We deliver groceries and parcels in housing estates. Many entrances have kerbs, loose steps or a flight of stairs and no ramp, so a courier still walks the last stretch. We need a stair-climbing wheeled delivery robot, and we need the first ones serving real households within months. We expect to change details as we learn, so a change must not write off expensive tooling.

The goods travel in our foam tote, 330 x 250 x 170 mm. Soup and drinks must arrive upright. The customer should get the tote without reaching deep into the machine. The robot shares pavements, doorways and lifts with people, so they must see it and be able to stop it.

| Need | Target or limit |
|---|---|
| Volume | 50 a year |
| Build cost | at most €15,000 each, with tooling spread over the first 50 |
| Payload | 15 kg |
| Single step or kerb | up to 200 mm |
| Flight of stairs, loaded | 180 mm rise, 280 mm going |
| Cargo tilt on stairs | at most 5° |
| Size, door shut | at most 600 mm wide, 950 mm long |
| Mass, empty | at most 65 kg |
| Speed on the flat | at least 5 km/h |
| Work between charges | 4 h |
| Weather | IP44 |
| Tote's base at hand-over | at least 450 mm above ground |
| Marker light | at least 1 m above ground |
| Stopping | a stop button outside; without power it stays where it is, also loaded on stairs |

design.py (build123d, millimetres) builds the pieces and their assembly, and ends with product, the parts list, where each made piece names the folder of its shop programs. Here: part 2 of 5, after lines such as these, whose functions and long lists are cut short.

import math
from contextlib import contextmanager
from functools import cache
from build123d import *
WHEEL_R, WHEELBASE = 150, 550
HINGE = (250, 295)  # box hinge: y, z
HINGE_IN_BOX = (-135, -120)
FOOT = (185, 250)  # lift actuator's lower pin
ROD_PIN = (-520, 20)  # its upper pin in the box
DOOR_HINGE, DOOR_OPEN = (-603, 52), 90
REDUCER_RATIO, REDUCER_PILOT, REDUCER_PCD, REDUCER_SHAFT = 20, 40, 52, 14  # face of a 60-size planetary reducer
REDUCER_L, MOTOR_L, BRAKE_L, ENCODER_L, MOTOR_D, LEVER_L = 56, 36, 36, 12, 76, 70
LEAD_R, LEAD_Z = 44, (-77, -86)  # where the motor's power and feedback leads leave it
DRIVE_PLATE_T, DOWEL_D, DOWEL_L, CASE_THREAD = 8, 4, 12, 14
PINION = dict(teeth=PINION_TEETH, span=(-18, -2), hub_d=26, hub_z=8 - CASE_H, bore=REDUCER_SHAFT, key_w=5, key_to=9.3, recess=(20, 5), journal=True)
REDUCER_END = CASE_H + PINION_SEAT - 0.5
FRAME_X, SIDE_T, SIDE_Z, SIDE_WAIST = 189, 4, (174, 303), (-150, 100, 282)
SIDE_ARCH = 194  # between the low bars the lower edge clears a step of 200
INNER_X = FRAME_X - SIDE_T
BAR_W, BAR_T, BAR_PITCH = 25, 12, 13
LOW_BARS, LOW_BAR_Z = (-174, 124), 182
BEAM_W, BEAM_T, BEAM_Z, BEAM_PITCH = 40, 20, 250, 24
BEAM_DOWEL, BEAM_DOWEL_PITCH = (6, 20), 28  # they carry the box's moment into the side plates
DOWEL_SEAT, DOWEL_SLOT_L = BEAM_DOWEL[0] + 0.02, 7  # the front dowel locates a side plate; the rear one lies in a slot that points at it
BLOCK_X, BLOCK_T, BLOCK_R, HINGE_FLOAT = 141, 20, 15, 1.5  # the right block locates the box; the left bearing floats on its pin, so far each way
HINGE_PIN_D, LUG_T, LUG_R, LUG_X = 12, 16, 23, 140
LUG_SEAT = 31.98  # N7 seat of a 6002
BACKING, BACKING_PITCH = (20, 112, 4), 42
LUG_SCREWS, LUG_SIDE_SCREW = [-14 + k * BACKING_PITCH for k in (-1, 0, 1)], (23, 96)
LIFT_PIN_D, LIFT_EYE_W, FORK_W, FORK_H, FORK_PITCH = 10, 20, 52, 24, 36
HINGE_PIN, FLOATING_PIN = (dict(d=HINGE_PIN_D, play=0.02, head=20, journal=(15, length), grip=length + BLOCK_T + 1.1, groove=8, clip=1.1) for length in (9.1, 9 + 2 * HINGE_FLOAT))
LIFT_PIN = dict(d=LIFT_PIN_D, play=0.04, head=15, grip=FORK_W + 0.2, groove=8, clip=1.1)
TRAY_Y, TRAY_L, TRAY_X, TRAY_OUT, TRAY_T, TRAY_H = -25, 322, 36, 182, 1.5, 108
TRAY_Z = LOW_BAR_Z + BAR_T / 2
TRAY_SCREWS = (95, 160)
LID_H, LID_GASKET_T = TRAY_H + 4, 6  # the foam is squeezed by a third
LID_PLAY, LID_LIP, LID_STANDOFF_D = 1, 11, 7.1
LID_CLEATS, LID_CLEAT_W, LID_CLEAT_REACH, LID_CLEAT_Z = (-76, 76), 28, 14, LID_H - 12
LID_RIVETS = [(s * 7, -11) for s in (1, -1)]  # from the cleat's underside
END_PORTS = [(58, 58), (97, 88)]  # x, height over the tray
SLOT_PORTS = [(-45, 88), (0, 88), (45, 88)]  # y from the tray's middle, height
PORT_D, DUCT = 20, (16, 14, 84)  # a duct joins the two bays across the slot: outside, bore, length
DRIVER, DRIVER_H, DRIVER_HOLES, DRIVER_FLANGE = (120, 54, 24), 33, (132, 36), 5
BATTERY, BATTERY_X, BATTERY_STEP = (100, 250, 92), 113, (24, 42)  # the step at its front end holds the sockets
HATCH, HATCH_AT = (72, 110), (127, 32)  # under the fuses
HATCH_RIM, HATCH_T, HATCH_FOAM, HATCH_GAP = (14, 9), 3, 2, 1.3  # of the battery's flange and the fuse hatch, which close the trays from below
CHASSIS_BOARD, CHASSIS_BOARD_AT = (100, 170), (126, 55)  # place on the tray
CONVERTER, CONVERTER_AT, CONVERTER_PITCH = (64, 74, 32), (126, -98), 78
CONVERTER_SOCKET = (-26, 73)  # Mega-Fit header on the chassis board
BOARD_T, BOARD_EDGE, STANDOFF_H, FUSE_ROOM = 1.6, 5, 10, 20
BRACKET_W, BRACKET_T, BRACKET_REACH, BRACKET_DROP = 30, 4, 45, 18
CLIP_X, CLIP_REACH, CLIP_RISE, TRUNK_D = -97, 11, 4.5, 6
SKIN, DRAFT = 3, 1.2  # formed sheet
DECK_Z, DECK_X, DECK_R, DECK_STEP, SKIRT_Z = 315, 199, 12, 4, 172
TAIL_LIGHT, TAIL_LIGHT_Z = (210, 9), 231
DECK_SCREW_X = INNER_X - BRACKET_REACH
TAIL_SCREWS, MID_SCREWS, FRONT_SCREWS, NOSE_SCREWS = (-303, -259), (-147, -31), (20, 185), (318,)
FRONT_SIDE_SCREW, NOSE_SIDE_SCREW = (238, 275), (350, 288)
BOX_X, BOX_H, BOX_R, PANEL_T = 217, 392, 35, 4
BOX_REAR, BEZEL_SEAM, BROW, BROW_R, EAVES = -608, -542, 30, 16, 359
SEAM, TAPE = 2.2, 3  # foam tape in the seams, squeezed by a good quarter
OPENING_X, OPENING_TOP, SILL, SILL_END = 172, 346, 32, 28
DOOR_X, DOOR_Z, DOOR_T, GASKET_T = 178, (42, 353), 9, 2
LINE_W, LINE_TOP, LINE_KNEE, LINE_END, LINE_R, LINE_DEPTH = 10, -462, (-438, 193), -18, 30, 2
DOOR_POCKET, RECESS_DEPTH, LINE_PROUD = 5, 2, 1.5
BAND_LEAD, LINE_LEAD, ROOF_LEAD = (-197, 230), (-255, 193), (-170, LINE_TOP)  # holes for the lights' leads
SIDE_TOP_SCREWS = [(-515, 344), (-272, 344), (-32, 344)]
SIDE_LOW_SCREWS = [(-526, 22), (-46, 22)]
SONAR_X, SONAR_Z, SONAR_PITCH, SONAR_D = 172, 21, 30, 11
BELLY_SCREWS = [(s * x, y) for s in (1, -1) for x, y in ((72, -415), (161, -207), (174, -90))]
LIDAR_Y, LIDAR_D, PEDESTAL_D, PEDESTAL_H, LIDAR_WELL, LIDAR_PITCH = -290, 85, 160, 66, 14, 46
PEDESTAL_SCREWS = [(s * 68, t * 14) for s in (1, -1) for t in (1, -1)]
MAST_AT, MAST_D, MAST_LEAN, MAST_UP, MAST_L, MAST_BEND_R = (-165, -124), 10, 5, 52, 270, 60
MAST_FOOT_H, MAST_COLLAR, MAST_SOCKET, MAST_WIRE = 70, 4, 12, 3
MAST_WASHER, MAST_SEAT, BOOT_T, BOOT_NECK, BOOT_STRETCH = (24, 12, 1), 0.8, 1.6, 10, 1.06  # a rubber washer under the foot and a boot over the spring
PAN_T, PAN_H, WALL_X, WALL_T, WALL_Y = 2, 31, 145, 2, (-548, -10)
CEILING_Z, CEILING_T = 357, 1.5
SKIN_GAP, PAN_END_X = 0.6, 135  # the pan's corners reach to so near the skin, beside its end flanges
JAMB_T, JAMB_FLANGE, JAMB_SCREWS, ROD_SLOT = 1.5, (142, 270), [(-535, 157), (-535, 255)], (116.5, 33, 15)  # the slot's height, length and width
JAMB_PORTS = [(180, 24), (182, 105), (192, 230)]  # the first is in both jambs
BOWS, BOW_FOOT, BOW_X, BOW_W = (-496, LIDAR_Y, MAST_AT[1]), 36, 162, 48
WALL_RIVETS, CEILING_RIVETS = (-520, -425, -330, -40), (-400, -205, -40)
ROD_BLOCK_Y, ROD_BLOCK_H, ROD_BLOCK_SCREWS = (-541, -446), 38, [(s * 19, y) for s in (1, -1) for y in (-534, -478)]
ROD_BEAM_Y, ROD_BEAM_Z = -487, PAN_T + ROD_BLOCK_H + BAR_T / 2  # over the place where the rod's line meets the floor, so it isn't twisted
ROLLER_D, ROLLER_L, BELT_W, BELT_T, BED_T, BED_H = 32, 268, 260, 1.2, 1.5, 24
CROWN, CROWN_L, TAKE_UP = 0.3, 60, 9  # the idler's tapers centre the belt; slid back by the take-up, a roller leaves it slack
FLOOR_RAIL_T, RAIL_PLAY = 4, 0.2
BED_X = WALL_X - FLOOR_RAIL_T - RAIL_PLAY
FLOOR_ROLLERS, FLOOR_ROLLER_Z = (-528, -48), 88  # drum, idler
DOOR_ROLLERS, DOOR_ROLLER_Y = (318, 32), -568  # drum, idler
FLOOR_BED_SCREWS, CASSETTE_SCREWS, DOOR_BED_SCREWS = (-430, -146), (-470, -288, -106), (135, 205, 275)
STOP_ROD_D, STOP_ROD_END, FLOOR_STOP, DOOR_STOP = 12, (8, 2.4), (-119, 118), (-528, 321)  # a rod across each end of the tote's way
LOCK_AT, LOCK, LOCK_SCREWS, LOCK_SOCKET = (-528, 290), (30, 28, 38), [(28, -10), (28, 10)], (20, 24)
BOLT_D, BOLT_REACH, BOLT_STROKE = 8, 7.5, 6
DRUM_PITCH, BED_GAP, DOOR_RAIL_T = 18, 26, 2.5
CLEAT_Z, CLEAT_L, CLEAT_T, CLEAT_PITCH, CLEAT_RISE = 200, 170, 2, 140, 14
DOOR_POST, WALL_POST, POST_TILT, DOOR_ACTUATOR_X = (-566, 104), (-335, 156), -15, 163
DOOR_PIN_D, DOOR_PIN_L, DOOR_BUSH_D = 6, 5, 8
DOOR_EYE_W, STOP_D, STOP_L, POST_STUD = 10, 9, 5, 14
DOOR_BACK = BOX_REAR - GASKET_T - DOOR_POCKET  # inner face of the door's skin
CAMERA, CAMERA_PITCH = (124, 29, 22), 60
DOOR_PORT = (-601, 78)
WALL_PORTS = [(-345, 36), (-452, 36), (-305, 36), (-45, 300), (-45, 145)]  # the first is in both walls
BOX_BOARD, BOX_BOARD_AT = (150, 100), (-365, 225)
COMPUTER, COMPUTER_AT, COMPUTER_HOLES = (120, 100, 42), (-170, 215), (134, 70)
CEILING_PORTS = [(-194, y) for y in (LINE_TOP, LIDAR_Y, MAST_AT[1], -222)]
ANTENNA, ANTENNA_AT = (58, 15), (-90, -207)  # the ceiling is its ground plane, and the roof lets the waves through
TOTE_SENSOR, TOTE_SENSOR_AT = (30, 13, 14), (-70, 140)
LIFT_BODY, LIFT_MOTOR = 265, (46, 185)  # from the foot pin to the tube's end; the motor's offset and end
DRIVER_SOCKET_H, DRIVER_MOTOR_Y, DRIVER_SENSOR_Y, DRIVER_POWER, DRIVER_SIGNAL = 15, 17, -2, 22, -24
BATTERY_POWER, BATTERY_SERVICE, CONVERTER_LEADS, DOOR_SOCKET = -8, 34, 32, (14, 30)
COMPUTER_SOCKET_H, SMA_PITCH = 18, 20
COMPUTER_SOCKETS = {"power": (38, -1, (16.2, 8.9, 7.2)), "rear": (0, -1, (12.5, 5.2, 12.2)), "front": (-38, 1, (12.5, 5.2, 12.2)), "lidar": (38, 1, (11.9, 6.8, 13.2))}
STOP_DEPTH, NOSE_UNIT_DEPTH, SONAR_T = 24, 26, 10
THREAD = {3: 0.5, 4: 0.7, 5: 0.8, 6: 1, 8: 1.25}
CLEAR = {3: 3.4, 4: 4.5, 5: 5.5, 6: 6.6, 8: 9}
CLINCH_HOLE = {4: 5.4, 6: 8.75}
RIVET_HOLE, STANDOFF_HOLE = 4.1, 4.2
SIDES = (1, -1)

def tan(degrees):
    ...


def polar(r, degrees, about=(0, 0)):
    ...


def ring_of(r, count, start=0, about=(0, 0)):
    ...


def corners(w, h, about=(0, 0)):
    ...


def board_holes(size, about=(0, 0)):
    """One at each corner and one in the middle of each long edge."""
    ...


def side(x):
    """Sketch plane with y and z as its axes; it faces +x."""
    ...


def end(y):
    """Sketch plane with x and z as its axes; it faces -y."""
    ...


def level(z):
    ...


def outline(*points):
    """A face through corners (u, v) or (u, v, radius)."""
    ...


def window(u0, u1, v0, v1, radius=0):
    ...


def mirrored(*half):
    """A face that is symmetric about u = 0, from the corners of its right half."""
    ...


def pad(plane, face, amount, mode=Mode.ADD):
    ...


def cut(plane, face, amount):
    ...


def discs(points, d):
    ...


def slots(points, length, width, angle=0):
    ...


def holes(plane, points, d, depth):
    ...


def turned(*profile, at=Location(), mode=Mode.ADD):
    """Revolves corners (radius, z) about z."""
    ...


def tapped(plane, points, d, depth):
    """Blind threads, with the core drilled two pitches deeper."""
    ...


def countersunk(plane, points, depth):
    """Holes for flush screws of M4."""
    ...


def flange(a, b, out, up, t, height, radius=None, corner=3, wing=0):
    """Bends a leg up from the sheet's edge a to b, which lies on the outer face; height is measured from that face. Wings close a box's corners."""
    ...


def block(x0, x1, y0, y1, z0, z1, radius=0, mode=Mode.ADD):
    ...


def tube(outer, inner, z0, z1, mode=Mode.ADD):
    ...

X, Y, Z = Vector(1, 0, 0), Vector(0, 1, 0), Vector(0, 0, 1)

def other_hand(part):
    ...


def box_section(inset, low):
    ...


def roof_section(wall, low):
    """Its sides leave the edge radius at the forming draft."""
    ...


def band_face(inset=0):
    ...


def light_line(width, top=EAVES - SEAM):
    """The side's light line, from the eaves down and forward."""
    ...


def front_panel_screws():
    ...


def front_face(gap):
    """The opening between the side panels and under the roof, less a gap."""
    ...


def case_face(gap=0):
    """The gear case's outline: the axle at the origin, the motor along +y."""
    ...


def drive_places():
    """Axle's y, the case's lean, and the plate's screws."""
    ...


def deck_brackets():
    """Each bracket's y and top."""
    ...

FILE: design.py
def lid_standoffs():
    """They carry the covers over a bay: each one's y and length."""
    rise = round(DECK_Z - SKIN - TRAY_Z - LID_H)
    return [(y, rise - DECK_STEP) for y in MID_SCREWS] + [(FRONT_SCREWS[0], rise)]


def bar_screws():
    return [(y + s * BAR_PITCH / 2, LOW_BAR_Z) for y in LOW_BARS for s in SIDES]


def beam_dowels(about=(HINGE[0], BEAM_Z)):
    return [(about[0] + s * BEAM_DOWEL_PITCH / 2, about[1]) for s in SIDES]


def dowel_slot():
    return slots(beam_dowels()[1:], DOWEL_SLOT_L, DOWEL_SEAT)


def drive_screws():
    return [(y + u, WHEEL_R + v) for y, _, screws in drive_places() for u, v in screws]


def make_side_plate():
    (low, top), (y0, y1, waist), face = SIDE_Z, SIDE_WAIST, side(SIDE_T)
    with BuildPart() as plate:
        pad(side(0), outline((-319, top, 4), (-319, 262, 4), (-262, 262), (-262, low), (y0 - 10, low, 4), (y0 + 5, SIDE_ARCH, 12), (y1 - 40, SIDE_ARCH, 12), (y1, low, 4),
                             (335, low, 4), (335, 232, 8), (360, 270, 8), (360, top, 4), (y1 + 20, top, 8), (y1, waist, 8), (y0, waist, 8), (y0 - 20, top, 8)), SIDE_T)
        for y, lean, _ in drive_places():
            cut(side(0), Pos(y, WHEEL_R) * Rot(0, 0, lean) * case_face(2), SIDE_T)
        for y in (-130, -5):
            cut(side(0), window(y, y + 105, 220, 256, 12), SIDE_T)
        holes(face, drive_screws(), CLINCH_HOLE[6], SIDE_T)
        holes(face, bar_screws(), CLEAR[5], SIDE_T)
        holes(face, [(HINGE[0], BEAM_Z)], CLEAR[8], SIDE_T)
        holes(face, beam_dowels()[:1], DOWEL_SEAT, SIDE_T)
        cut(side(0), dowel_slot(), SIDE_T)
        holes(face, [(y, z - BRACKET_DROP) for y, z in deck_brackets()], CLEAR[4], SIDE_T)
        holes(face, [FRONT_SIDE_SCREW, NOSE_SIDE_SCREW], CLINCH_HOLE[4], SIDE_T)
    return plate.part


def bar_ends(half):
    return [Plane((s * half, 0, 0), x_dir=Y, z_dir=s * X) for s in SIDES]


def tapped_bar(half):
    """A flat bar along x with two threads in each end."""
    block(-half, half, -BAR_W / 2, BAR_W / 2, -BAR_T / 2, BAR_T / 2)
    for face in bar_ends(half):
        tapped(face, [(t * BAR_PITCH / 2, 0) for t in SIDES], 5, 14)


def make_cross_bar():
    with BuildPart() as bar:
        tapped_bar(INNER_X)
        holes(level(BAR_T / 2), [(s * x, 0) for s in SIDES for x in TRAY_SCREWS], 4, BAR_T)
    return bar.part


def block_x(s):
    """A hinge block's inner face."""
    return BLOCK_X if s > 0 else -BLOCK_X - HINGE_FLOAT


def block_dowels():
    return [(block_x(s) + s * BLOCK_T / 2, 0) for s in SIDES]


def block_screws():
    return [(x, t * BEAM_PITCH / 2) for x, _ in block_dowels() for t in SIDES]


def reamed(plane, points, d, depth):
    for p in points:
        turned((0, 0), (d / 2, 0), (d / 2, -depth), (0, -depth - 0.3 * d), at=plane.location * Pos(*p), mode=Mode.SUBTRACT)


def make_hinge_beam():
    with BuildPart() as beam:
        block(-INNER_X, INNER_X, -BEAM_W / 2, BEAM_W / 2, -BEAM_T / 2, BEAM_T / 2)
        for face in bar_ends(INNER_X):
            tapped(face, [(0, 0)], 8, 18)
            reamed(face, beam_dowels((0, 0)), BEAM_DOWEL[0], BEAM_DOWEL[1] - SIDE_T)
        reamed(level(BEAM_T / 2), block_dowels(), DOWEL_D, 8)
        holes(level(BEAM_T / 2), block_screws(), CLEAR[6], BEAM_T)
        holes(end(-BEAM_W / 2), [(s * FORK_PITCH / 2, 0) for s in SIDES], CLEAR[8], BEAM_W)
        tapped(end(-BEAM_W / 2), [(CLIP_X + CLIP_REACH, 0)], 4, 10)
    return beam.part


def hinge_block_face():
    foot = BEAM_Z + BEAM_T / 2 - HINGE[1]
    with BuildSketch(mode=Mode.PRIVATE) as face:
        Circle(BLOCK_R)
        add(mirrored((BEAM_W / 2, foot), (BEAM_W / 2, foot + 20), polar(BLOCK_R, 16.3)))
    return face.sketch


def make_hinge_block():
    foot = BEAM_Z + BEAM_T / 2 - HINGE[1]
    with BuildPart() as part:
        pad(level(0), hinge_block_face(), -BLOCK_T)
        turned((0, 0), (11, 0), (10, BLOCK_X - LUG_X), (0, BLOCK_X - LUG_X))  # leads the lug in, and bears on the inner ring only
        holes(level(1), [(0, 0)], HINGE_PIN_D, BLOCK_T + 1)
        chamfer(part.edges().group_by(Axis.Z)[-1].sort_by(SortBy.RADIUS)[0], 0.5)
        reamed(end(foot), [(0, -BLOCK_T / 2)], DOWEL_D + 0.02, 6)
        tapped(end(foot), [(s * BEAM_PITCH / 2, -BLOCK_T / 2) for s in SIDES], 6, 12)
    return part.part


def foot_fork_face():
    back, gap = HINGE[0] - BEAM_W / 2 - FOOT[0], LIFT_EYE_W / 2 + 0.3
    return mirrored((gap, 20, 5.5), (gap, -FORK_H / 2, 1), (FORK_W / 2, -FORK_H / 2, 2), (FORK_W / 2, back))


def make_foot_fork():
    back = HINGE[0] - BEAM_W / 2 - FOOT[0]
    with BuildPart() as fork:
        pad(level(-FORK_H / 2), foot_fork_face(), FORK_H)
        holes(side(FORK_W / 2), [(0, 0)], LIFT_PIN_D, FORK_W)
        tapped(Plane((0, back, 0), x_dir=X, z_dir=Y), [(s * FORK_PITCH / 2, 0) for s in SIDES], 8, 18)
    return fork.part


def headed_pin(d, play, head, grip, groove, clip, journal=None):
    """A pin from its head's face along +z, with a DIN 6799 groove. journal: size and length of a step for a bearing."""
    r, tip = (d - play) / 2, grip + clip + d / 5 + 1
    neck = [(r, 0)]
    if journal:
        seat, length = (journal[0] - play) / 2, journal[1]
        neck = [(seat, 0), (seat, length - 0.4), (seat - 0.4, length), (r, length)]
    with BuildPart() as pin:
        turned((0, -2.5), (head / 2 - 0.5, -2.5), (head / 2, -2), (head / 2, 0), *neck, (r, grip), (groove / 2, grip), (groove / 2, grip + clip), (r, grip + clip), (r, tip - 0.8), (r - 0.8, tip), (0, tip))
    return pin.part


def make_hinge_pin():
    return headed_pin(**HINGE_PIN)


def make_floating_pin():
    return headed_pin(**FLOATING_PIN)


def make_lift_pin():
    return headed_pin(**LIFT_PIN)


def bay_opening(s):
    """Size and middle of the opening in a tray's floor: for the battery on the right, for the fuses on the left."""
    return ((BATTERY[0] + 2, BATTERY[1] + 2), (BATTERY_X, 0)) if s > 0 else (HATCH, HATCH_AT)


def hatch_face(s, rim=(0, 0)):
    (w, h), (x, y) = bay_opening(s)
    return window(x - w / 2 - rim[0], x + w / 2 + rim[0], y - h / 2 - rim[1], y + h / 2 + rim[1], 4)


def hatch_screws(s):
    (w, h), (x, y) = bay_opening(s)
    return [(x + t * (w + HATCH_RIM[0]) / 2, y + k * (h / 2 - 16)) for t in SIDES for k in ((-1, 0, 1) if s > 0 else SIDES)]


def lid_cleats():
    """Each cleat's place in a tray: x points at the wall that it is riveted to."""
    return [Pos(x, y, LID_CLEAT_Z) * Rot(0, 0, turn) for x, turn in ((TRAY_OUT - TRAY_T, 0), (TRAY_X + TRAY_T, 180)) for y in LID_CLEATS]


def lid_screws():
    return [tuple((place * Pos(-LID_CLEAT_REACH, 0)).position)[:2] for place in lid_cleats()]


def bay_tray(hand):
    """The screws and rivets through its walls take sealant."""
    t, half, floor = TRAY_T, TRAY_L / 2, level(TRAY_T)
    x0, x1, y = TRAY_X + 2 * t, TRAY_OUT - 2 * t, half - 2 * t
    with BuildPart() as tray:
        block(x0, x1, -y, y, 0, t)
        for s, x in zip(SIDES, (x1, x0)):
            flange((x, 0.5 - y, 0), (x, y - 0.5, 0), s * X, Z, t, TRAY_H, corner=0, wing=t + 0.3)
            flange((x0 + 0.5, s * y, 0), (x1 - 0.5, s * y, 0), s * Y, Z, t, TRAY_H, corner=0, wing=2 * t + 0.5)
        holes(floor, [(x, bar - TRAY_Y) for x in TRAY_SCREWS for bar in LOW_BARS], CLEAR[4], t)
        cut(floor, hatch_face(hand), -t)
        holes(floor, hatch_screws(hand), CLINCH_HOLE[4], t)
        if hand < 0:
            holes(floor, board_holes(CHASSIS_BOARD, CHASSIS_BOARD_AT), STANDOFF_HOLE, t)
            holes(floor, [(CONVERTER_AT[0] + s * CONVERTER_PITCH / 2, CONVERTER_AT[1]) for s in SIDES], CLINCH_HOLE[4], t)
        holes(side(TRAY_OUT), [(y + u, LID_CLEAT_Z + v) for y in LID_CLEATS for u, v in LID_RIVETS], RIVET_HOLE, TRAY_OUT)
        holes(side(TRAY_X + t), SLOT_PORTS, PORT_D, t)
        holes(side(TRAY_X + t), corners(*DRIVER_HOLES, (0, DRIVER_H)), CLEAR[4], t)
        holes(end(-half), END_PORTS, PORT_D, TRAY_L)
    return tray.part


def make_bay_tray_right():
    return bay_tray(1)


def make_bay_tray_left():
    return bay_tray(-1)


def make_lid_cleat():
    t, half, tip = CLEAT_T, LID_CLEAT_W / 2, -LID_CLEAT_REACH - 9
    with BuildPart() as cleat:
        pad(level(0), outline((-2 * t, -half), (-2 * t, half), (tip, half, 3), (tip, -half, 3)), t)
        flange((-2 * t, -half, t), (-2 * t, half, t), X, -Z, t, 22)
        holes(level(t), [(-LID_CLEAT_REACH, 0)], LID_STANDOFF_D, t)
        holes(side(0), LID_RIVETS, RIVET_HOLE, t)
    return cleat.part


def hatch_plate(s):
    pad(level(-HATCH_GAP), hatch_face(s, HATCH_RIM), -HATCH_T)
    countersunk(Plane((0, 0, -HATCH_GAP - HATCH_T), x_dir=X, z_dir=-Z), [(x, -y) for x, y in hatch_screws(s)], HATCH_T)


def make_fuse_hatch():
    with BuildPart() as hatch:
        hatch_plate(-1)
    return hatch.part


def hatch_gasket(s):
    with BuildPart() as gasket:
        pad(level(-HATCH_GAP), hatch_face(s, HATCH_RIM), HATCH_FOAM)
        cut(level(-HATCH_GAP), hatch_face(s), HATCH_FOAM)
        cut(level(-HATCH_GAP), discs(hatch_screws(s), CLEAR[4]), HATCH_FOAM)
    return gasket.part


def make_battery_gasket():
    return hatch_gasket(1)


def make_hatch_gasket():
    return hatch_gasket(-1)


def make_cable_duct():
    return make_ring(*DUCT)


def make_bay_lid_right():
    t, top = TRAY_T, LID_H + TRAY_T
    x0, x1, y = TRAY_X - LID_PLAY + t, TRAY_OUT + LID_PLAY - t, TRAY_L / 2 + LID_PLAY - t
    with BuildPart() as lid:
        block(x0, x1, -y, y, LID_H, top)
        for s, x in zip(SIDES, (x1, x0)):
            flange((x, 0.5 - y, top), (x, y - 0.5, top), s * X, -Z, t, LID_LIP)
            flange((x0 + 0.5, s * y, top), (x1 - 0.5, s * y, top), s * Y, -Z, t, LID_LIP)
        holes(level(top), lid_screws(), CLEAR[5], t)
        holes(level(top), [(DECK_SCREW_X, y - TRAY_Y) for y, _ in lid_standoffs()], LID_STANDOFF_D, t)
    return lid.part


def make_bay_lid_left():
    return other_hand(make_bay_lid_right())


def make_bay_gasket():
    with BuildPart() as gasket:
        block(TRAY_X - 0.5, TRAY_OUT + 0.5, -TRAY_L / 2 - 0.5, TRAY_L / 2 + 0.5, 0, LID_GASKET_T)
        block(TRAY_X + 7, TRAY_OUT - 7, 7 - TRAY_L / 2, TRAY_L / 2 - 7, 0, LID_GASKET_T, 3, Mode.SUBTRACT)
    return gasket.part


def make_deck_bracket():
    t, half = BRACKET_T, BRACKET_W / 2
    with BuildPart() as bracket:
        pad(level(0), outline((-2 * t, -half), (-2 * t, half), (-BRACKET_REACH - 10, half, 3), (-BRACKET_REACH - 10, -half, 3)), -t)
        flange((-2 * t, -half, 0), (-2 * t, half, 0), X, -Z, t, BRACKET_DROP + 10)
        holes(level(0), [(-BRACKET_REACH, 0)], CLINCH_HOLE[4], t)
        holes(side(0), [(0, -BRACKET_DROP)], CLINCH_HOLE[4], t)
    return bracket.part


# ---- Box frame
def lug_screws():
    return [(s * (LUG_X - LUG_T / 2), HINGE_IN_BOX[0] + y) for s in SIDES for y in LUG_SCREWS]


def wall_rivets():
    return [(s * (LUG_X - LUG_T / 2), y) for s in SIDES for y in WALL_RIVETS]


def bow_screws():
    return [(s * BOW_X, y + t * BOW_FOOT) for s in SIDES for y in BOWS for t in SIDES]


def ceiling_rivets():
    return [(s * BOW_X, y) for s in SIDES for y in CEILING_RIVETS]


def make_floor_pan():
    t = PAN_T
    x, rear, front = BOX_X - PANEL_T - 2 * t, BOX_REAR + SKIN + 2 * t, -PANEL_T - 2 * t
    first, last, inner = BEZEL_SEAM + 3, front - 4, PAN_END_X + SKIN_GAP
    ears = [(BOX_X - SKIN - SKIN_GAP, BOX_REAR + SKIN + SKIN_GAP, first - SKIN_GAP, DRAFT), (BOX_X - PANEL_T - SKIN_GAP, -PANEL_T - SKIN_GAP, last + SKIN_GAP, 0)]
    with BuildPart() as pan:
        block(-x, x, rear, front, 0, t)
        for s in SIDES:
            flange((s * x, first, 0), (s * x, last, 0), s * X, Z, t, PAN_H)
            for outer, edge, root, taper in ears:
                pad(level(0), outline((s * inner, root), (s * inner, edge), (s * (outer - (root - edge) * tan(taper)), edge, 2.5), (s * outer, root)), t)
        for y, out in ((rear, -Y), (front, Y)):
            flange((-PAN_END_X, y, 0), (PAN_END_X, y, 0), out, Z, t, PAN_H)
        holes(side(BOX_X), SIDE_LOW_SCREWS, CLINCH_HOLE[4], 2 * BOX_X)
        holes(end(BOX_REAR), front_panel_screws()[:2], CLINCH_HOLE[4], -BOX_REAR)
        holes(level(t), lug_screws(), CLEAR[6], t)
        holes(level(t), wall_rivets(), RIVET_HOLE, t)
        holes(level(t), BELLY_SCREWS, CLINCH_HOLE[4], t)
        holes(level(t), ROD_BLOCK_SCREWS, CLEAR[5], t)
        holes(level(t), [(CLIP_X, HINGE_IN_BOX[0])], 12.5, t)
        cut(level(0), rod_pocket(), t)
    return pan.part


def stop_arc():
    """Radius and starting angle of the curve that the door's stop sleeves follow."""
    u, v = DOOR_ROLLER_Y - DOOR_HINGE[0], DOOR_ROLLERS[1] - DOOR_HINGE[1]
    return math.hypot(u, v), math.degrees(math.atan2(v, u))


def drum_screws(y, z):
    return [(y, z + s * DRUM_PITCH / 2) for s in SIDES]


def door_drum_screws():
    return [(DOOR_ROLLER_Y + s * DRUM_PITCH / 2, DOOR_ROLLERS[0]) for s in SIDES]


def take_up_slots(points, width, angle):
    """Each runs back from the roller's working place."""
    return slots([polar(TAKE_UP / 2 - 0.5, angle, p) for p in points], TAKE_UP + 1 + width, width, angle)


def lock_screws():
    return [(LOCK_AT[0] + u, LOCK_AT[1] + v) for u, v in LOCK_SCREWS]


@cache
def plain_wall():
    t, (rear, front), face = WALL_T, WALL_Y, side(WALL_X + WALL_T)
    x, low, top = WALL_X + t, PAN_T + 2 * t, CEILING_Z - CEILING_T - 2 * t
    (hy, hz), (r, start) = DOOR_HINGE, stop_arc()
    with BuildPart(mode=Mode.PRIVATE) as wall:
        with BuildSketch(face):
            with Locations(DOOR_HINGE):
                Circle(r + 16)
            add(outline((hy, hz - 6), (hy + 14, hz - 6, 6), (hy + 22, low), (rear + 5, low), (rear + 5, hz + 60), (hy + 3, hz + 60), (hy + 3, hz + 38, 3), (hy + 12, hz + 32, 5),
                        (hy + 12, hz + 21, 5), (hy - 5, hz + 6)), mode=Mode.INTERSECT)
            with Locations(DOOR_HINGE):
                Circle(8)
            add(outline((hy + 22, low), (front, low), (front, top), (rear, top), (rear, hz + 36, 10), (hy + 30, hz + 44), (hy + 22, hz + 18)))
            with BuildLine(mode=Mode.PRIVATE):
                way = CenterArc(DOOR_HINGE, r, start - 3, DOOR_OPEN + 2.6)
            SlotArc(way, STOP_D + 0.6, mode=Mode.SUBTRACT)
        extrude(amount=-t)
        flange((x, rear + 8, low), (x, front, low), -Z, -X, t, 25)
        flange((WALL_X, rear + 4, top), (WALL_X, front, top), Z, X, t, 27)
        holes(level(PAN_T + t), lug_screws(), CLEAR[6], t)
        holes(level(PAN_T + t), wall_rivets(), RIVET_HOLE, t)
        holes(level(CEILING_Z), bow_screws(), CLEAR[4], 2 * t)
        holes(level(CEILING_Z), ceiling_rivets(), RIVET_HOLE, 2 * t)
        holes(face, [DOOR_HINGE], DOOR_BUSH_D, t)
        holes(face, rod_beam_screws(), CLEAR[5], t)
        holes(face, WALL_PORTS[:1], PORT_D, t)
        holes(face, [(y, FLOOR_ROLLER_Z) for y in CASSETTE_SCREWS], CLEAR[4], t)
        cut(face, slots([(front, FLOOR_ROLLER_Z)], 2 * (front - FLOOR_ROLLERS[1] + TAKE_UP), 10.5), -t)  # for the head of the idler's screw
        holes(face, [LOCK_AT], BOLT_D + 0.4, t)
        holes(face, lock_screws() + JAMB_SCREWS, CLINCH_HOLE[4], t)
    return wall.part


def post_screws():
    return [polar(s * BACKING_PITCH, POST_TILT, WALL_POST) for s in SIDES]


def make_backing_plate():
    """Spreads the load of a hinge lug or of the wall post into the sheet."""
    w, length, t = BACKING
    with BuildPart() as plate:
        block(-w / 2, w / 2, -length / 2, length / 2, 0, t, 4)
        holes(level(t), [(0, k * BACKING_PITCH) for k in (-1, 0, 1)], CLEAR[6], t)
    return plate.part


def make_wall_right():
    with BuildPart() as wall:
        add(plain_wall())
        holes(side(WALL_X + WALL_T), [WALL_POST, *post_screws()], CLEAR[6], WALL_T)
    return wall.part


def make_wall_left():
    face = side(-WALL_X)
    with BuildPart() as wall:
        add(plain_wall())
        mirror(about=Plane.YZ, mode=Mode.REPLACE)
        holes(face, WALL_PORTS[1:], PORT_D, WALL_T)
        holes(face, board_holes(BOX_BOARD, BOX_BOARD_AT), STANDOFF_HOLE, WALL_T)
        holes(face, corners(*COMPUTER_HOLES, COMPUTER_AT), CLINCH_HOLE[4], WALL_T)
    return wall.part


def jamb(ports):
    """Closes a side cavity toward the door's opening."""
    t, y, (low, high), wall = JAMB_T, WALL_Y[0], JAMB_FLANGE, WALL_X + WALL_T
    inner, outer, foot, top = wall + 2 * t, BOX_X - SKIN - SKIN_GAP - 2 * t, PAN_T + SKIN_GAP, CEILING_Z - CEILING_T - SKIN_GAP
    pad(end(y), window(wall + SKIN_GAP, outer, foot, top), -t)
    cut(end(y), window(wall, inner, low - t, high + t), -t)
    flange((inner, y, low), (inner, y, high), -X, Y, t, 20)
    flange((outer, y + t, foot), (outer, y + t, top), X, -Y, t, 14)
    holes(end(y), ports, PORT_D, t)
    holes(side(wall + t), JAMB_SCREWS, CLEAR[4], t)


def make_jamb_right():
    z, length, width = ROD_SLOT
    with BuildPart() as part:
        jamb(JAMB_PORTS[:1])
        cut(end(WALL_Y[0]), slots([(DOOR_ACTUATOR_X, z)], length, width, 90), -JAMB_T)
        cut(end(WALL_Y[0]), window(WALL_X, DOOR_ACTUATOR_X, z - length / 2, z - length / 2 + width + 1), -JAMB_T)  # it slides on over the actuator's rod
    return part.part


def make_jamb_left():
    with BuildPart() as part:
        jamb(JAMB_PORTS)
        mirror(about=Plane.YZ, mode=Mode.REPLACE)
    return part.part


def make_ceiling():
    t, z = CEILING_T, CEILING_Z
    x, rear, front = BOX_X - PANEL_T - 2 * t, BOX_REAR + SKIN + 2 * t, -PANEL_T - 2 * t
    with BuildPart() as ceiling:
        block(-x, x, rear, front, z - t, z)
        for s in SIDES:
            flange((s * x, BEZEL_SEAM + 3, z), (s * x, front - 4, z), s * X, -Z, t, 22)
        flange((-135, front, z), (135, front, z), Y, -Z, t, 22)
        flange((-170, rear, z - t), (170, rear, z - t), -Y, Z, t, 26)
        holes(side(BOX_X), SIDE_TOP_SCREWS, CLINCH_HOLE[4], 2 * BOX_X)
        holes(end(front), front_panel_screws()[2:], CLINCH_HOLE[4], 2 * t)
        holes(level(z), bow_screws(), CLEAR[4], t)
        holes(level(z), ceiling_rivets(), RIVET_HOLE, t)
        holes(level(z), CEILING_PORTS, PORT_D, t)
    return ceiling.part


def hat(half, width, height, reach, t):
    """A hat section along x that stands on z = 0."""
    y = width / 2
    block(-half, half, 2 * t - y, y - 2 * t, height - t, height)
    for s in SIDES:
        flange((-half, s * (y - 2 * t), height), (half, s * (y - 2 * t), height), s * Y, -Z, t, height - 2 * t, corner=0)
        flange((-half, s * (y - t), 2 * t), (half, s * (y - t), 2 * t), -Z, s * Y, t, reach - y + t)


def make_roof_bow():
    t, height = CEILING_T, BOX_H - SKIN - CEILING_Z
    with BuildPart() as bow:
        hat(BOX_X - BOX_R - 2, BOW_W, height, BOW_FOOT + 8, t)
        holes(level(t), corners(2 * BOW_X, 2 * BOW_FOOT), CLINCH_HOLE[4], t)
        holes(level(height), [(0, 0)], 24, t)
        holes(level(height), PEDESTAL_SCREWS, CLEAR[4], t)
        holes(level(height), [(MAST_AT[0], 0)], 12.5, t)
    return bow.part


def make_camera_strap():
    with BuildPart() as strap:
        hat(CAMERA_PITCH / 2 + 8, 36, CAMERA[2] + CEILING_T, 28, CEILING_T)
        holes(level(CAMERA[2] + CEILING_T), [(s * CAMERA_PITCH / 2, 0) for s in SIDES], CLEAR[4], CEILING_T)
    return strap.part


def lug_face():
    top = -HINGE_IN_BOX[1]
    with BuildSketch(mode=Mode.PRIVATE) as face:
        Circle(LUG_R)
        add(outline((14, 0), (14, 55, 20), (42, top - 15, 6), (42, top), (-70, top), (-70, top - 15, 6), polar(LUG_R, 203)))
        fillet(face.vertices().sort_by_distance((14, 18, 0))[0], 8)
    return face.sketch


def lug_window():
    return outline((-6, 30, 8), (13, 94, 8), (-48, 94, 8))


def hinge_lug(seat):
    """seat: the face that the bearing goes into, 1 or -1."""
    with BuildPart() as lug:
        pad(level(-LUG_T / 2), lug_face(), LUG_T)
        cut(level(-LUG_T / 2), lug_window(), LUG_T)
        mouth = seat * LUG_T / 2
        turned((0, mouth), (16.5, mouth), (LUG_SEAT / 2, mouth - seat * 0.5), (LUG_SEAT / 2, mouth - seat * 9), (14, mouth - seat * 9), (14, -mouth), (0, -mouth), mode=Mode.SUBTRACT)  # 6002
        tapped(Plane((0, -HINGE_IN_BOX[1], 0), x_dir=X, z_dir=Y), [(y, 0) for y in LUG_SCREWS], 6, 14)
        holes(level(LUG_T / 2), [LUG_SIDE_SCREW], 4, LUG_T)
    return lug.part


def make_hinge_lug_right():
    return hinge_lug(1)


def make_hinge_lug_left():
    return hinge_lug(-1)


def rod_pocket():
    return window(-LIFT_EYE_W / 2 - 0.3, LIFT_EYE_W / 2 + 0.3, ROD_BLOCK_Y[0] + 4, ROD_BLOCK_Y[1] - 5, 5.5)


def make_rod_block():
    with BuildPart() as part:
        block(-FORK_W / 2, FORK_W / 2, *ROD_BLOCK_Y, PAN_T, PAN_T + ROD_BLOCK_H, 2)
        cut(level(PAN_T), rod_pocket(), ROD_BLOCK_H - 5)
        holes(side(FORK_W / 2), [ROD_PIN], LIFT_PIN_D, FORK_W)
        tapped(Plane((0, 0, PAN_T), x_dir=-X, z_dir=-Z), ROD_BLOCK_SCREWS, 5, 12)
        tapped(level(PAN_T + ROD_BLOCK_H), [(s * FORK_PITCH / 2, ROD_BEAM_Y) for s in SIDES], 6, 15)
    return part.part

def rod_beam_screws():
    return [(ROD_BEAM_Y + s * BAR_PITCH / 2, ROD_BEAM_Z) for s in SIDES]


def make_rod_beam():
    with BuildPart() as beam:
        tapped_bar(WALL_X)
        holes(level(BAR_T / 2), [(s * FORK_PITCH / 2, 0) for s in SIDES], CLEAR[6], BAR_T)
    return beam.part


# ---- Belts and door gear
def belt_bed(rollers, screws):
    """A channel between the rollers; z = 0 passes through their axes."""
    t, top, x = BED_T, ROLLER_D / 2 - 0.3, BED_X - 2 * BED_T
    y0, y1 = min(rollers) + BED_GAP, max(rollers) - BED_GAP
    with BuildPart() as bed:
        block(-x, x, y0, y1, top - t, top)
        for s in SIDES:
            flange((s * x, y0, top), (s * x, y1, top), s * X, -Z, t, BED_H)
        holes(side(BED_X), [(y, 0) for y in screws], CLINCH_HOLE[4], 2 * BED_X)
    return bed.part


def make_floor_bed():
    return belt_bed(FLOOR_ROLLERS, FLOOR_BED_SCREWS + CASSETTE_SCREWS)


def make_door_bed():
    plain = belt_bed(DOOR_ROLLERS, DOOR_BED_SCREWS)
    with BuildPart() as bed:
        add(plain)
        cut(side(BED_X), slots([(DOOR_POST[1], DOOR_POST[0] - DOOR_ROLLER_Y - 10)], 33, 13, 90), -2 * BED_X)  # for the tie bar
    return bed.part


def floor_rail_screws():
    return [p for y in FLOOR_ROLLERS for p in drum_screws(y, FLOOR_ROLLER_Z)] + [(y, FLOOR_ROLLER_Z) for y in FLOOR_BED_SCREWS]


def make_floor_rail():
    """Its two ends are alike, so that it serves on either side."""
    t, z, (drum, idler), face = FLOOR_RAIL_T, FLOOR_ROLLER_Z, FLOOR_ROLLERS, side(FLOOR_RAIL_T)
    ears = [FLOOR_STOP, (drum + idler - FLOOR_STOP[0], FLOOR_STOP[1])]
    with BuildPart() as rail:
        pad(side(0), window(drum - 13, idler + 13, z - 17, FLOOR_STOP[1], 8), t)
        pad(side(0), discs(ears, 18), t)
        holes(face, ears, STOP_ROD_END[0] + 0.2, t)
        holes(face, [(y, z) for y in CASSETTE_SCREWS], CLEAR[4], t)
        countersunk(face, floor_rail_screws(), t)
        for y, angle in ((drum, 0), (idler, 180)):
            cut(face, take_up_slots([(y, z)], CLEAR[5], angle), -t)
    return rail.part


def make_stop_rod():
    (d, length), r = STOP_ROD_END, STOP_ROD_D / 2
    spigot = [(0, BED_X + length), (d / 2 - 0.5, BED_X + length), (d / 2, BED_X + length - 0.5), (d / 2, BED_X), (r, BED_X)]
    with BuildPart() as rod:
        turned(*spigot, *[(u, -v) for u, v in reversed(spigot)])
    return rod.part


def make_idler_tube():
    r, half = ROLLER_D / 2, ROLLER_L / 2
    seat = [(13, half - 8), (13.99, half - 8), (13.99, half - 0.5), (14.5, half), (r - CROWN - 0.4, half), (r - CROWN, half - 0.4), (r, half - CROWN_L)]  # 6001
    with BuildPart() as roller:
        turned(*seat, *[(u, -v) for u, v in reversed(seat)])
    return roller.part


def make_idler_axle():
    journal = [(0, BED_X), (5.5, BED_X), (6.005, BED_X - 0.5), (6.005, ROLLER_L / 2 - 8), (7.5, ROLLER_L / 2 - 8)]  # 6001
    with BuildPart() as axle:
        turned(*journal, *[(u, -v) for u, v in reversed(journal)])
        for s in SIDES:
            tapped(Plane((0, 0, s * BED_X), z_dir=s * Z), [(0, 0)], 5, 15)
    return axle.part


def make_stop_sleeve():
    with BuildPart() as sleeve:
        turned((2.65, 0), (STOP_D / 2, 0), (STOP_D / 2, STOP_L - 0.3), (STOP_D / 2 - 0.3, STOP_L), (2.65, STOP_L))
    return sleeve.part


def cleat_screws():
    return [(DOOR_BACK + CLEAT_RISE, CLEAT_Z + s * CLEAT_PITCH / 2) for s in SIDES]


def make_door_rail():
    t, (hy, hz), (top, low) = DOOR_RAIL_T, DOOR_HINGE, DOOR_ROLLERS
    edge, inner, face = DOOR_BACK + 1, DOOR_ROLLER_Y + 19, side(DOOR_RAIL_T)
    with BuildPart() as rail:
        with BuildSketch(face):
            add(outline((hy - 9, hz), (hy, hz - 9), polar(17, 215, (DOOR_ROLLER_Y, low)), (DOOR_ROLLER_Y + 17, low), (inner, hz), (inner, top + 17, 10), (edge, top + 17, 3), (edge, hz + 10)))
            add(discs([DOOR_HINGE], 18))
            add(discs([(DOOR_ROLLER_Y, low)], 34))
            add(outline((DOOR_ROLLER_Y, LOCK_AT[1] - 45), (LOCK_AT[0] + 12, LOCK_AT[1] - 10, 12), (DOOR_STOP[0] + 12, top + 15, 12), (DOOR_ROLLER_Y, top + 17)))
        extrude(amount=-t)
        holes(face, [DOOR_PORT], PORT_D, t)
        holes(face, [(DOOR_ROLLER_Y, low), DOOR_POST], CLEAR[5], t)
        holes(face, [DOOR_HINGE], RIVET_HOLE, t)
        holes(face, [(DOOR_ROLLER_Y, z) for z in DOOR_BED_SCREWS], CLEAR[4], t)
        holes(face, [DOOR_STOP], STOP_ROD_END[0] + 0.2, t)
        holes(face, [LOCK_AT], BOLT_D + 2, t)
        holes(face, cleat_screws(), 5, t)
        cut(face, take_up_slots(door_drum_screws(), CLEAR[4], -90), -t)
    return rail.part


def make_door_cleat():
    """Bonded to the skin with elastic adhesive and screwed to the rail, so that the skin comes off the open door."""
    t, half = CLEAT_T, CLEAT_L / 2
    with BuildPart() as cleat:
        pad(level(0), outline((-2 * t, -half), (-2 * t, half), (-28, half, 3), (-28, -half, 3)), t)
        flange((-2 * t, -half, 0), (-2 * t, half, 0), X, Z, t, CLEAT_RISE + 8)
        holes(side(0), [(s * CLEAT_PITCH / 2, CLEAT_RISE) for s in SIDES], CLINCH_HOLE[4], t)
    return cleat.part


def actuator_post(seat, d):
    """A stud, a spacer from x = seat with a hole for a tommy bar, and a pin of 6 with a DIN 6799 groove."""
    length = DOOR_ACTUATOR_X - DOOR_EYE_W / 2 - 0.4 - seat
    r, neck, groove = 2.97, d / 2 - 0.75 * THREAD[d], length + DOOR_EYE_W + 0.8
    with BuildPart() as post:
        turned((0, -POST_STUD), (d / 2 - 0.6, -POST_STUD), (d / 2, 0.6 - POST_STUD), (d / 2, -1.6), (neck, -1.6), (neck, 0), (6, 0), (6, length), (r, length),
               (r, groove), (2.5, groove), (2.5, groove + 0.8), (r, groove + 0.8), (r, groove + 2), (r - 0.5, groove + 2.5), (0, groove + 2.5))
        holes(side(6), [(0, 5)], 3, 12)
    return post.part


def make_door_post():
    return actuator_post(BED_X + DOOR_RAIL_T, 5)


def make_wall_post():
    return actuator_post(WALL_X + WALL_T, 6)


def bare_board(size):
    with BuildPart() as board:
        block(-size[0] / 2, size[0] / 2, -size[1] / 2, size[1] / 2, 0, BOARD_T)
        holes(level(BOARD_T), board_holes(size), 3.2, BOARD_T)
    return board.part


def make_chassis_board():
    plain = bare_board(CHASSIS_BOARD)
    with BuildPart() as board:
        add(plain)
        holes(level(BOARD_T), [(CONVERTER_SOCKET[0] + s * 8, CONVERTER_SOCKET[1] - 2.4) for s in SIDES], 3, BOARD_T)  # for its pegs
    return board.part


def make_box_board():
    return bare_board(BOX_BOARD)


# ---- Bought units
def socket(plane, points, w, h, depth):
    for u, v in points:
        cut(plane, window(u - w / 2, u + w / 2, v - h / 2, v + h / 2), -depth)


def make_reducer_housing():
    with BuildPart() as housing:
        turned((8.55, 3), (19.5, 3), (REDUCER_PILOT / 2 - 0.01, 2.5), (REDUCER_PILOT / 2 - 0.01, 0), (31, 0), (31, -REDUCER_L), (25, -REDUCER_L), (25, -18), (8.55, -18))
        holes(level(0), ring_of(REDUCER_PCD / 2, 4, 45), 5, 12)
    return housing.part


def make_reducer_output():
    r, top = REDUCER_SHAFT / 2 - 0.01, REDUCER_END
    with BuildPart() as carrier:
        turned((0, top - 12.5), (2.5, top - 12.5), (2.5, top), (6.5, top), (r, top - 0.5), (r, 8), (8.5, 8), (8.5, -18.2), (23, -18.2), (23, -25), (0, -25))
        pad(side(4), slots([(0, 21)], 25, PINION["key_w"], 90), 5)  # its fitted key
        pad(level(-25), discs(ring_of(15, 3), 6), -28)
        for z in (-26, -43):  # the planets of both stages, without teeth
            pad(level(z), discs(ring_of(15, 3), 19.6), -11)
    return carrier.part


def make_motor_housing():
    z0, z1 = -REDUCER_L - MOTOR_L, -REDUCER_L
    with BuildPart() as housing:
        turned((5.05, z1), (MOTOR_D / 2, z1, 2), (MOTOR_D / 2, z0, 1), (5.05, z0), (5.05, z0 + 6), (35, z0 + 6), (35, z1 - 6), (5.05, z1 - 6))
        pad(side(36), window(-6, 6, LEAD_Z[1] - 5, LEAD_Z[0] + 6, 3), LEAD_R - 36)
    return housing.part


def make_motor_stator():
    z = -REDUCER_L - MOTOR_L / 2
    with BuildPart() as stator:
        tube(70, 49, z - 5, z + 5)
        with PolarLocations(29.5, 18):
            with Locations((0, 0, z)):
                Box(8, 7.5, 20)
    return stator.part


def make_motor_rotor():
    z = -REDUCER_L - MOTOR_L / 2
    with BuildPart() as rotor:
        tube(10, 0, -REDUCER_L - MOTOR_L - BRAKE_L - 7, -42)
        tube(14, 0, z - 11.9, z + 11.9)
        tube(48, 0, z - 6, z + 6)
    return rotor.part


def make_brake_body():
    z = -REDUCER_L - MOTOR_L
    with BuildPart() as body:
        turned((9.5, z - 9.7), (MOTOR_D / 2, z - 9.7), (MOTOR_D / 2, z - BRAKE_L, 1), (9.5, z - BRAKE_L))
        pad(level(z), discs(ring_of(33, 3, 90), 7), -10)
    return body.part


def make_brake_plate():
    z = -REDUCER_L - MOTOR_L
    with BuildPart() as plate:
        tube(MOTOR_D - 1, 19, z - 9.5, z - 5.5)
        holes(level(z), ring_of(33, 3, 90), 7.1, 10)
    return plate.part


def make_brake_disc():
    z = -REDUCER_L - MOTOR_L
    with BuildPart() as disc:
        turned((5, z), (28.5, z), (28.5, z - 5.5), (9, z - 5.5), (9, z - 14), (5, z - 14))
    return disc.part


def make_brake_lever():
    """The hand release: a yoke on two pivots. It is reached under the tail or the nose, and latches, so that a dead robot can be pushed."""
    r, z = MOTOR_D / 2, -REDUCER_L - MOTOR_L - 15
    with BuildPart() as lever:
        tube(2 * r + 7, 2 * r + 1, z - 4, z + 4)
        split(bisect_by=end(4))
        block(-6, 6, -LEVER_L, -r - 1, z - 2, z + 2, 2)
        for s in SIDES:
            pad(side(s * r), discs([(0, z)], 6), s * 2)
    return lever.part


def make_encoder_cap():
    z = -REDUCER_L - MOTOR_L - BRAKE_L
    with BuildPart() as cap:
        turned((18, z), (21, z), (21, z - ENCODER_L, 2), (0, z - ENCODER_L), (0, z - 8), (18, z - 8))
    return cap.part


def make_encoder_disc():
    z = -REDUCER_L - MOTOR_L - BRAKE_L
    with BuildPart() as disc:
        turned((5, z - 1), (8, z - 1), (8, z - 5), (15, z - 5), (15, z - 7), (5, z - 7))
    return disc.part


def make_lift_case():
    """z runs from the foot pin along the rod; the motor lies at +y."""
    with BuildPart() as case:
        pad(side(-LIFT_EYE_W / 2), slots([(0, 10)], 42, 22, 90), LIFT_EYE_W)
        block(-23, 23, -22, 68, 20, 58, 14)
        block(-21, 21, -22, 22, 58, LIFT_BODY - 12, 7)
        for s in SIDES:
            for y in (-9, 9):
                block(s * 19.5, s * 22, y - 2, y + 2, 58, LIFT_BODY - 12, mode=Mode.SUBTRACT)
            block(s * 6, s * 10, -23, -20.5, 58, LIFT_BODY - 12, mode=Mode.SUBTRACT)
        block(-22, 22, -23, 23, LIFT_BODY - 12, LIFT_BODY, 8)
        holes(level(LIFT_BODY), [(0, 0)], LIFT_EYE_W + 0.1, 200)
        holes(side(12), [(0, 0)], LIFT_PIN_D + 0.05, 24)
    return case.part


def make_lift_motor():
    with BuildPart() as motor:
        turned((0, 58), (22, 58), (22, LIFT_MOTOR[1], 4), (0, LIFT_MOTOR[1]), at=Pos(0, LIFT_MOTOR[0]))
    return motor.part


def make_lift_rod():
    with BuildPart() as rod:
        turned((0, 11), (LIFT_EYE_W / 2, 11, 6), (LIFT_EYE_W / 2, -220), (0, -220))
        holes(side(12), [(0, 0)], LIFT_PIN_D + 0.05, 24)
    return rod.part


def make_door_case():
    with BuildPart() as case:
        pad(side(-DOOR_EYE_W / 2), slots([(0, 6)], 26, 14, 90), DOOR_EYE_W)
        turned((0, 12), (14, 12, 3), (14, 95), (11, 100), (11, 200, 2), (6.05, 200), (6.05, 75), (0, 75))
        socket(side(DOOR_SOCKET[0]), [(0, DOOR_SOCKET[1])], 4.9, 12.2, 4.7)
        holes(side(6), [(0, 0)], 6.05, 12)
    return case.part


def make_door_rod():
    with BuildPart() as rod:
        pad(side(-DOOR_EYE_W / 2), slots([(0, -5)], 22, 12, 90), DOOR_EYE_W)
        tube(12, 0, -155, -10)
        holes(side(6), [(0, 0)], 6.05, 12)
    return rod.part


def make_lock_body():
    """z runs outward from the wall, along the bolt."""
    length, width, high = LOCK
    with BuildPart() as body:
        block(LOCK_SOCKET[0] - length, LOCK_SOCKET[0], -width / 2, width / 2, 0, high, 3)
        block(0, 35, -16, 16, 0, 3, 3)
        holes(level(3), LOCK_SCREWS, CLEAR[4], 3)
        holes(level(high), [(0, 0)], BOLT_D + 0.1, high)
        tube(12.2, 0, 10, 14 + BOLT_STROKE, Mode.SUBTRACT)
        socket(side(LOCK_SOCKET[0]), [(0, LOCK_SOCKET[1])], 10.2, 4.9, 4.7)
    return body.part


def make_lock_bolt():
    """Its knob draws it by hand, with the side panel off."""
    r, knob = BOLT_D / 2, LOCK[2] + 4
    with BuildPart() as bolt:
        turned((0, -BOLT_REACH), (r - 1, -BOLT_REACH), (r, 1 - BOLT_REACH), (r, 10), (6, 10), (6, 14), (r, 14), (r, knob), (7, knob), (7, knob + 6, 2), (0, knob + 6))
    return bolt.part


def make_drum_core():
    half = ROLLER_L / 2
    profile = [(0, BED_X), (15, BED_X), (15, half + 0.2), (6, half + 0.2), (6, 100), (13, 100)]
    with BuildPart() as core:
        turned(*profile, *[(u, -v) for u, v in reversed(profile)])
        for s in SIDES:
            cut(level(s * BED_X), discs(drum_screws(0, 0), 4), -s * 6.6)
    return core.part


def make_drum_shell():
    half = ROLLER_L / 2
    profile = [(14, half - 10), (6.05, half - 10), (6.05, half), (ROLLER_D / 2, half)]
    with BuildPart() as shell:
        turned(*profile, *[(u, -v) for u, v in reversed(profile)])
    return shell.part


def make_belt(rollers):
    span = abs(rollers[0] - rollers[1])
    with BuildPart() as belt:
        with BuildSketch(side(0)):
            SlotCenterToCenter(span, ROLLER_D + 2 * BELT_T)
            SlotCenterToCenter(span, ROLLER_D, mode=Mode.SUBTRACT)
        extrude(amount=BELT_W / 2, both=True)
    return belt.part


def flanged_case(size, plate, screws, t=3, hole=CLEAR[4]):
    block(-size[0] / 2, size[0] / 2, -size[1] / 2, size[1] / 2, 0, size[2], 3)
    block(-plate[0] / 2, plate[0] / 2, -plate[1] / 2, plate[1] / 2, 0, t, 3)
    holes(level(t), screws, hole, t)


def battery_step():
    """The plane of the battery's sockets, in its tray."""
    return Plane((BATTERY_X, (BATTERY[1] - BATTERY_STEP[0]) / 2, BATTERY[2] - BATTERY_STEP[1] - HATCH_GAP))


def make_battery():
    """39 upright cells of size 21700. It hangs by its flange and is changed from below."""
    (w, length, h), step = BATTERY, battery_step()
    with BuildPart() as battery:
        hatch_plate(1)
        block(BATTERY_X - w / 2, BATTERY_X + w / 2, -length / 2, length / 2, -HATCH_GAP, h - HATCH_GAP, 3)
        fillet(battery.edges().group_by(Axis.Z)[-1], 2)
        socket(step, [(0, 0)], w, BATTERY_STEP[0], -BATTERY_STEP[1])
        socket(step, [(BATTERY_POWER, 0)], 8.8, 16.4, 8.2)
        pad(step, slots([(BATTERY_POWER, 0)], 13.6, 6.4, 90), -8.2)  # XT60
        socket(step, [(BATTERY_SERVICE, 0)], 7.3, 7.3, 6.2)
    return battery.part


def make_driver():
    w, h, _ = DRIVER
    top = Plane((0, h / 2, DRIVER_SOCKET_H), x_dir=X, z_dir=Y)
    with BuildPart() as driver:
        flanged_case(DRIVER, (w + 24, h - 4), corners(*DRIVER_HOLES), DRIVER_FLANGE, 4)
        for s in SIDES:
            ends = Plane((s * w / 2, 0, DRIVER_SOCKET_H), x_dir=Y, z_dir=s * X)
            socket(ends, [(DRIVER_MOTOR_Y, 0)], 14.2, 10, 9.2)
            socket(ends, [(DRIVER_SENSOR_Y, 0)], 12, 4.6, 3.2)
        socket(top, [(DRIVER_POWER, 0)], 10.6, 5.6, 6.2)
        socket(top, [(DRIVER_SIGNAL, 0)], 12.7, 6.1, 5.2)
    return driver.part


def make_converter():
    w, h, t = CONVERTER
    with BuildPart() as converter:
        flanged_case(CONVERTER, (CONVERTER_PITCH + 12, 24), [(s * CONVERTER_PITCH / 2, 0) for s in SIDES])
        socket(level(t), [(x, -10) for x in range(-24, 25, 8)], 5, h, 8)
    return converter.part


def make_computer():
    w, h, t = COMPUTER
    with BuildPart() as computer:
        flanged_case(COMPUTER, (w + 26, h - 16), corners(*COMPUTER_HOLES))
        socket(level(t), [(x, 0) for x in range(-50, 51, 10)], 6, h, 8)
        for x, s, size in COMPUTER_SOCKETS.values():
            socket(Plane((0, s * h / 2, COMPUTER_SOCKET_H), x_dir=X, z_dir=s * Y), [(x, 0)], *size)
        top, jacks = Plane((0, h / 2, COMPUTER_SOCKET_H), x_dir=X, z_dir=Y), [(s * SMA_PITCH / 2, 0) for s in SIDES]
        holes(top, jacks, 11.5, 4.2)
        pad(top, discs(jacks, 6.3), -4.2)  # SMA
    return computer.part


def make_antenna():
    d, high = ANTENNA
    with BuildPart() as puck:
        turned((0, 0), (d / 2, 0), (d / 2, high, 5), (0, high))
    return puck.part


def make_tote_sensor():
    w, h, t = TOTE_SENSOR
    with BuildPart() as sensor:
        block(-w / 2, w / 2, -h / 2, h / 2, 0, t, 1)
        holes(level(t), [(s * 9, 0) for s in SIDES], 7, 1)
        socket(side(w / 2), [(0, t / 2)], 8.2, 4.9, 4.7)
    return sensor.part


def make_camera():
    """Its back is at +z; it slides out sideways from under its strap."""
    w, h, t = CAMERA
    with BuildPart() as camera:
        block(-w / 2, w / 2, -h / 2, h / 2, 0, t, 7)
        holes(level(t), [(s * CAMERA_PITCH / 2, 0) for s in SIDES], 4, 7)
        socket(Plane((w / 2, 0, t / 2), x_dir=Y, z_dir=X), [(0, 0)], 12.4, 6.9, 6.7)
    return camera.part


def make_sonar():
    with BuildPart() as sonar:
        block(-22.5, 22.5, -9.5, 9.5, 0, SONAR_T, 2)
        pad(level(0), discs([(s * SONAR_PITCH / 2, 0) for s in SIDES], SONAR_D), -3)
        socket(level(SONAR_T), [(0, 0)], 10.4, 5, 4.5)
    return sonar.part


def make_lidar_base():
    with BuildPart() as base:
        turned((0, 0), (LIDAR_D / 2, 0), (LIDAR_D / 2, 20, 2), (0, 20))
        cut(level(0), discs(corners(LIDAR_PITCH, LIDAR_PITCH), 3), 8)
    return base.part


def make_lidar_window():
    with BuildPart() as glass:
        turned((0, 20), (40, 20), (38.5, 50), (0, 50))
    return glass.part


def make_lidar_cap():
    with BuildPart() as cap:
        tube(LIDAR_D, 0, 50, 56)
        tube(44, 0, 56, 70)
        with PolarLocations(31, 24):
            with Locations((0, 0, 63)):
                Box(22, 2.5, 14)
    return cap.part


def make_beacon():
    with BuildPart() as beacon:
        turned((0, 0), (5.05, 0), (5.05, -15), (12, -15, 2), (17, 55, 4), (0, 55))
    return beacon.part


def make_mast_spring():  # it folds over at 2 N m; its close-wound coils are drawn as rings
    r, length = MAST_D / 2 - 0.1, MAST_FOOT_H - MAST_COLLAR
    coils = [(r + u * MAST_WIRE, z + v * MAST_WIRE) for z in range(0, length, MAST_WIRE) for u, v in ((0.7, 0), (1, 0.3), (1, 0.7))]
    with BuildPart() as spring:
        turned((r, 1), (r + 1, 0), *coils, (r + 0.7 * MAST_WIRE, length), (r + 1, length), (r, length - 1))
    return spring.part


def make_mast_boot():
    """Clear of the coils, and stretched onto the foot's collar and onto the mast."""
    collar, neck, coils = MAST_WASHER[0] / 2 / BOOT_STRETCH, MAST_D / 2 / BOOT_STRETCH, MAST_D / 2 + MAST_WIRE + 0.4
    inside = [(collar, 0), (collar, MAST_COLLAR), (coils, MAST_COLLAR + 5), (coils, MAST_FOOT_H + 1), (neck, MAST_FOOT_H + 7), (neck, MAST_FOOT_H + 7 + BOOT_NECK)]
    with BuildPart() as boot:
        turned(*inside, *[(u + BOOT_T, v) for u, v in reversed(inside)])
    return boot.part


def make_corner_bead():
    """Sealant in a tray's corner, over its butted edges and the relief in its floor."""
    with BuildPart() as bead:
        pad(level(0), outline((0, 0), (7, 0), (0, 7)), TRAY_H - TRAY_T)
        fillet([e for e in bead.edges().group_by(Axis.Z)[0] if e.length < 8], TRAY_T)
    return bead.part


def make_bezel_seal():
    with BuildPart() as seal:
        pad(end(BEZEL_SEAM + TAPE), box_section(0.5, 0), TAPE)
        cut(end(BEZEL_SEAM + TAPE), box_section(0.5 + TAPE, -1), TAPE)
    return seal.part


def make_eaves_seal():
    with BuildPart() as seal:
        block(-TAPE / 2, TAPE / 2, BEZEL_SEAM + TAPE, 0, 0, TAPE)
    return seal.part


def make_front_seal():
    with BuildPart() as seal:
        pad(end(-0.5), front_face(SEAM - TAPE), TAPE)
        cut(end(-0.5), front_face(SEAM), TAPE)
    return seal.part


def make_sill_seal(length):  # under the door: keeps rain and fingers out of the gap that its lower edge swings through
    top, foot = DOOR_Z[0], SILL - 2  # it wipes over the sill
    with BuildPart() as seal:
        pad(side(-length / 2), outline((-8, top), (3, top), (3, foot), (-1, foot + 0.6), (-8, foot + 5)), length)  # a hollow section
    return seal.part


def make_band_strip():
    with BuildPart() as strip:
        pad(level(0), band_face(11), 2)
    return strip.part


def make_side_strip_right():
    with BuildPart() as strip:
        pad(side(BOX_X - LINE_DEPTH), light_line(LINE_W), LINE_DEPTH + LINE_PROUD)
        socket(side(BOX_X - LINE_DEPTH), [LINE_LEAD], 4.8, 3.7, -3.1)
    return strip.part


def make_side_strip_left():
    return other_hand(make_side_strip_right())


def make_roof_strip():
    with BuildPart() as strip:
        pad(end(LINE_TOP + LINE_W / 2), roof_section(-LINE_PROUD, EAVES - 5), LINE_W)
        cut(end(LINE_TOP + LINE_W / 2), roof_section(0, EAVES - 8), LINE_W)
        split(bisect_by=level(EAVES))
    return strip.part


def make_tail_light():
    with BuildPart() as light:
        pad(level(1), slots([(0, 0)], *TAIL_LIGHT), -1 - SKIN)
        block(-TAIL_LIGHT[0] / 2 - 5, TAIL_LIGHT[0] / 2 + 5, -9, 9, -SKIN - 7, -SKIN, 3)
    return light.part


def panel_body(collar, d, depth, recess=0):
    with BuildPart() as body:
        turned((0, 3), (collar / 2, 3, 1), (collar / 2, 0), (d / 2, 0), (d / 2, -14), (d / 2 - 1.5, -14), (d / 2 - 1.5, -depth), (0, -depth))
        if recess:
            holes(level(3), [(0, 0)], d - 4, recess)
    return body.part


def make_stop_body():
    return panel_body(38, 22, STOP_DEPTH)


def make_stop_head():
    with BuildPart() as head:
        turned((0, 3), (11, 3), (11, 8), (19, 8), (19, 17, 6), (0, 19))
    return head.part


def make_main_switch():
    return panel_body(20, 16, NOSE_UNIT_DEPTH, 0.5)
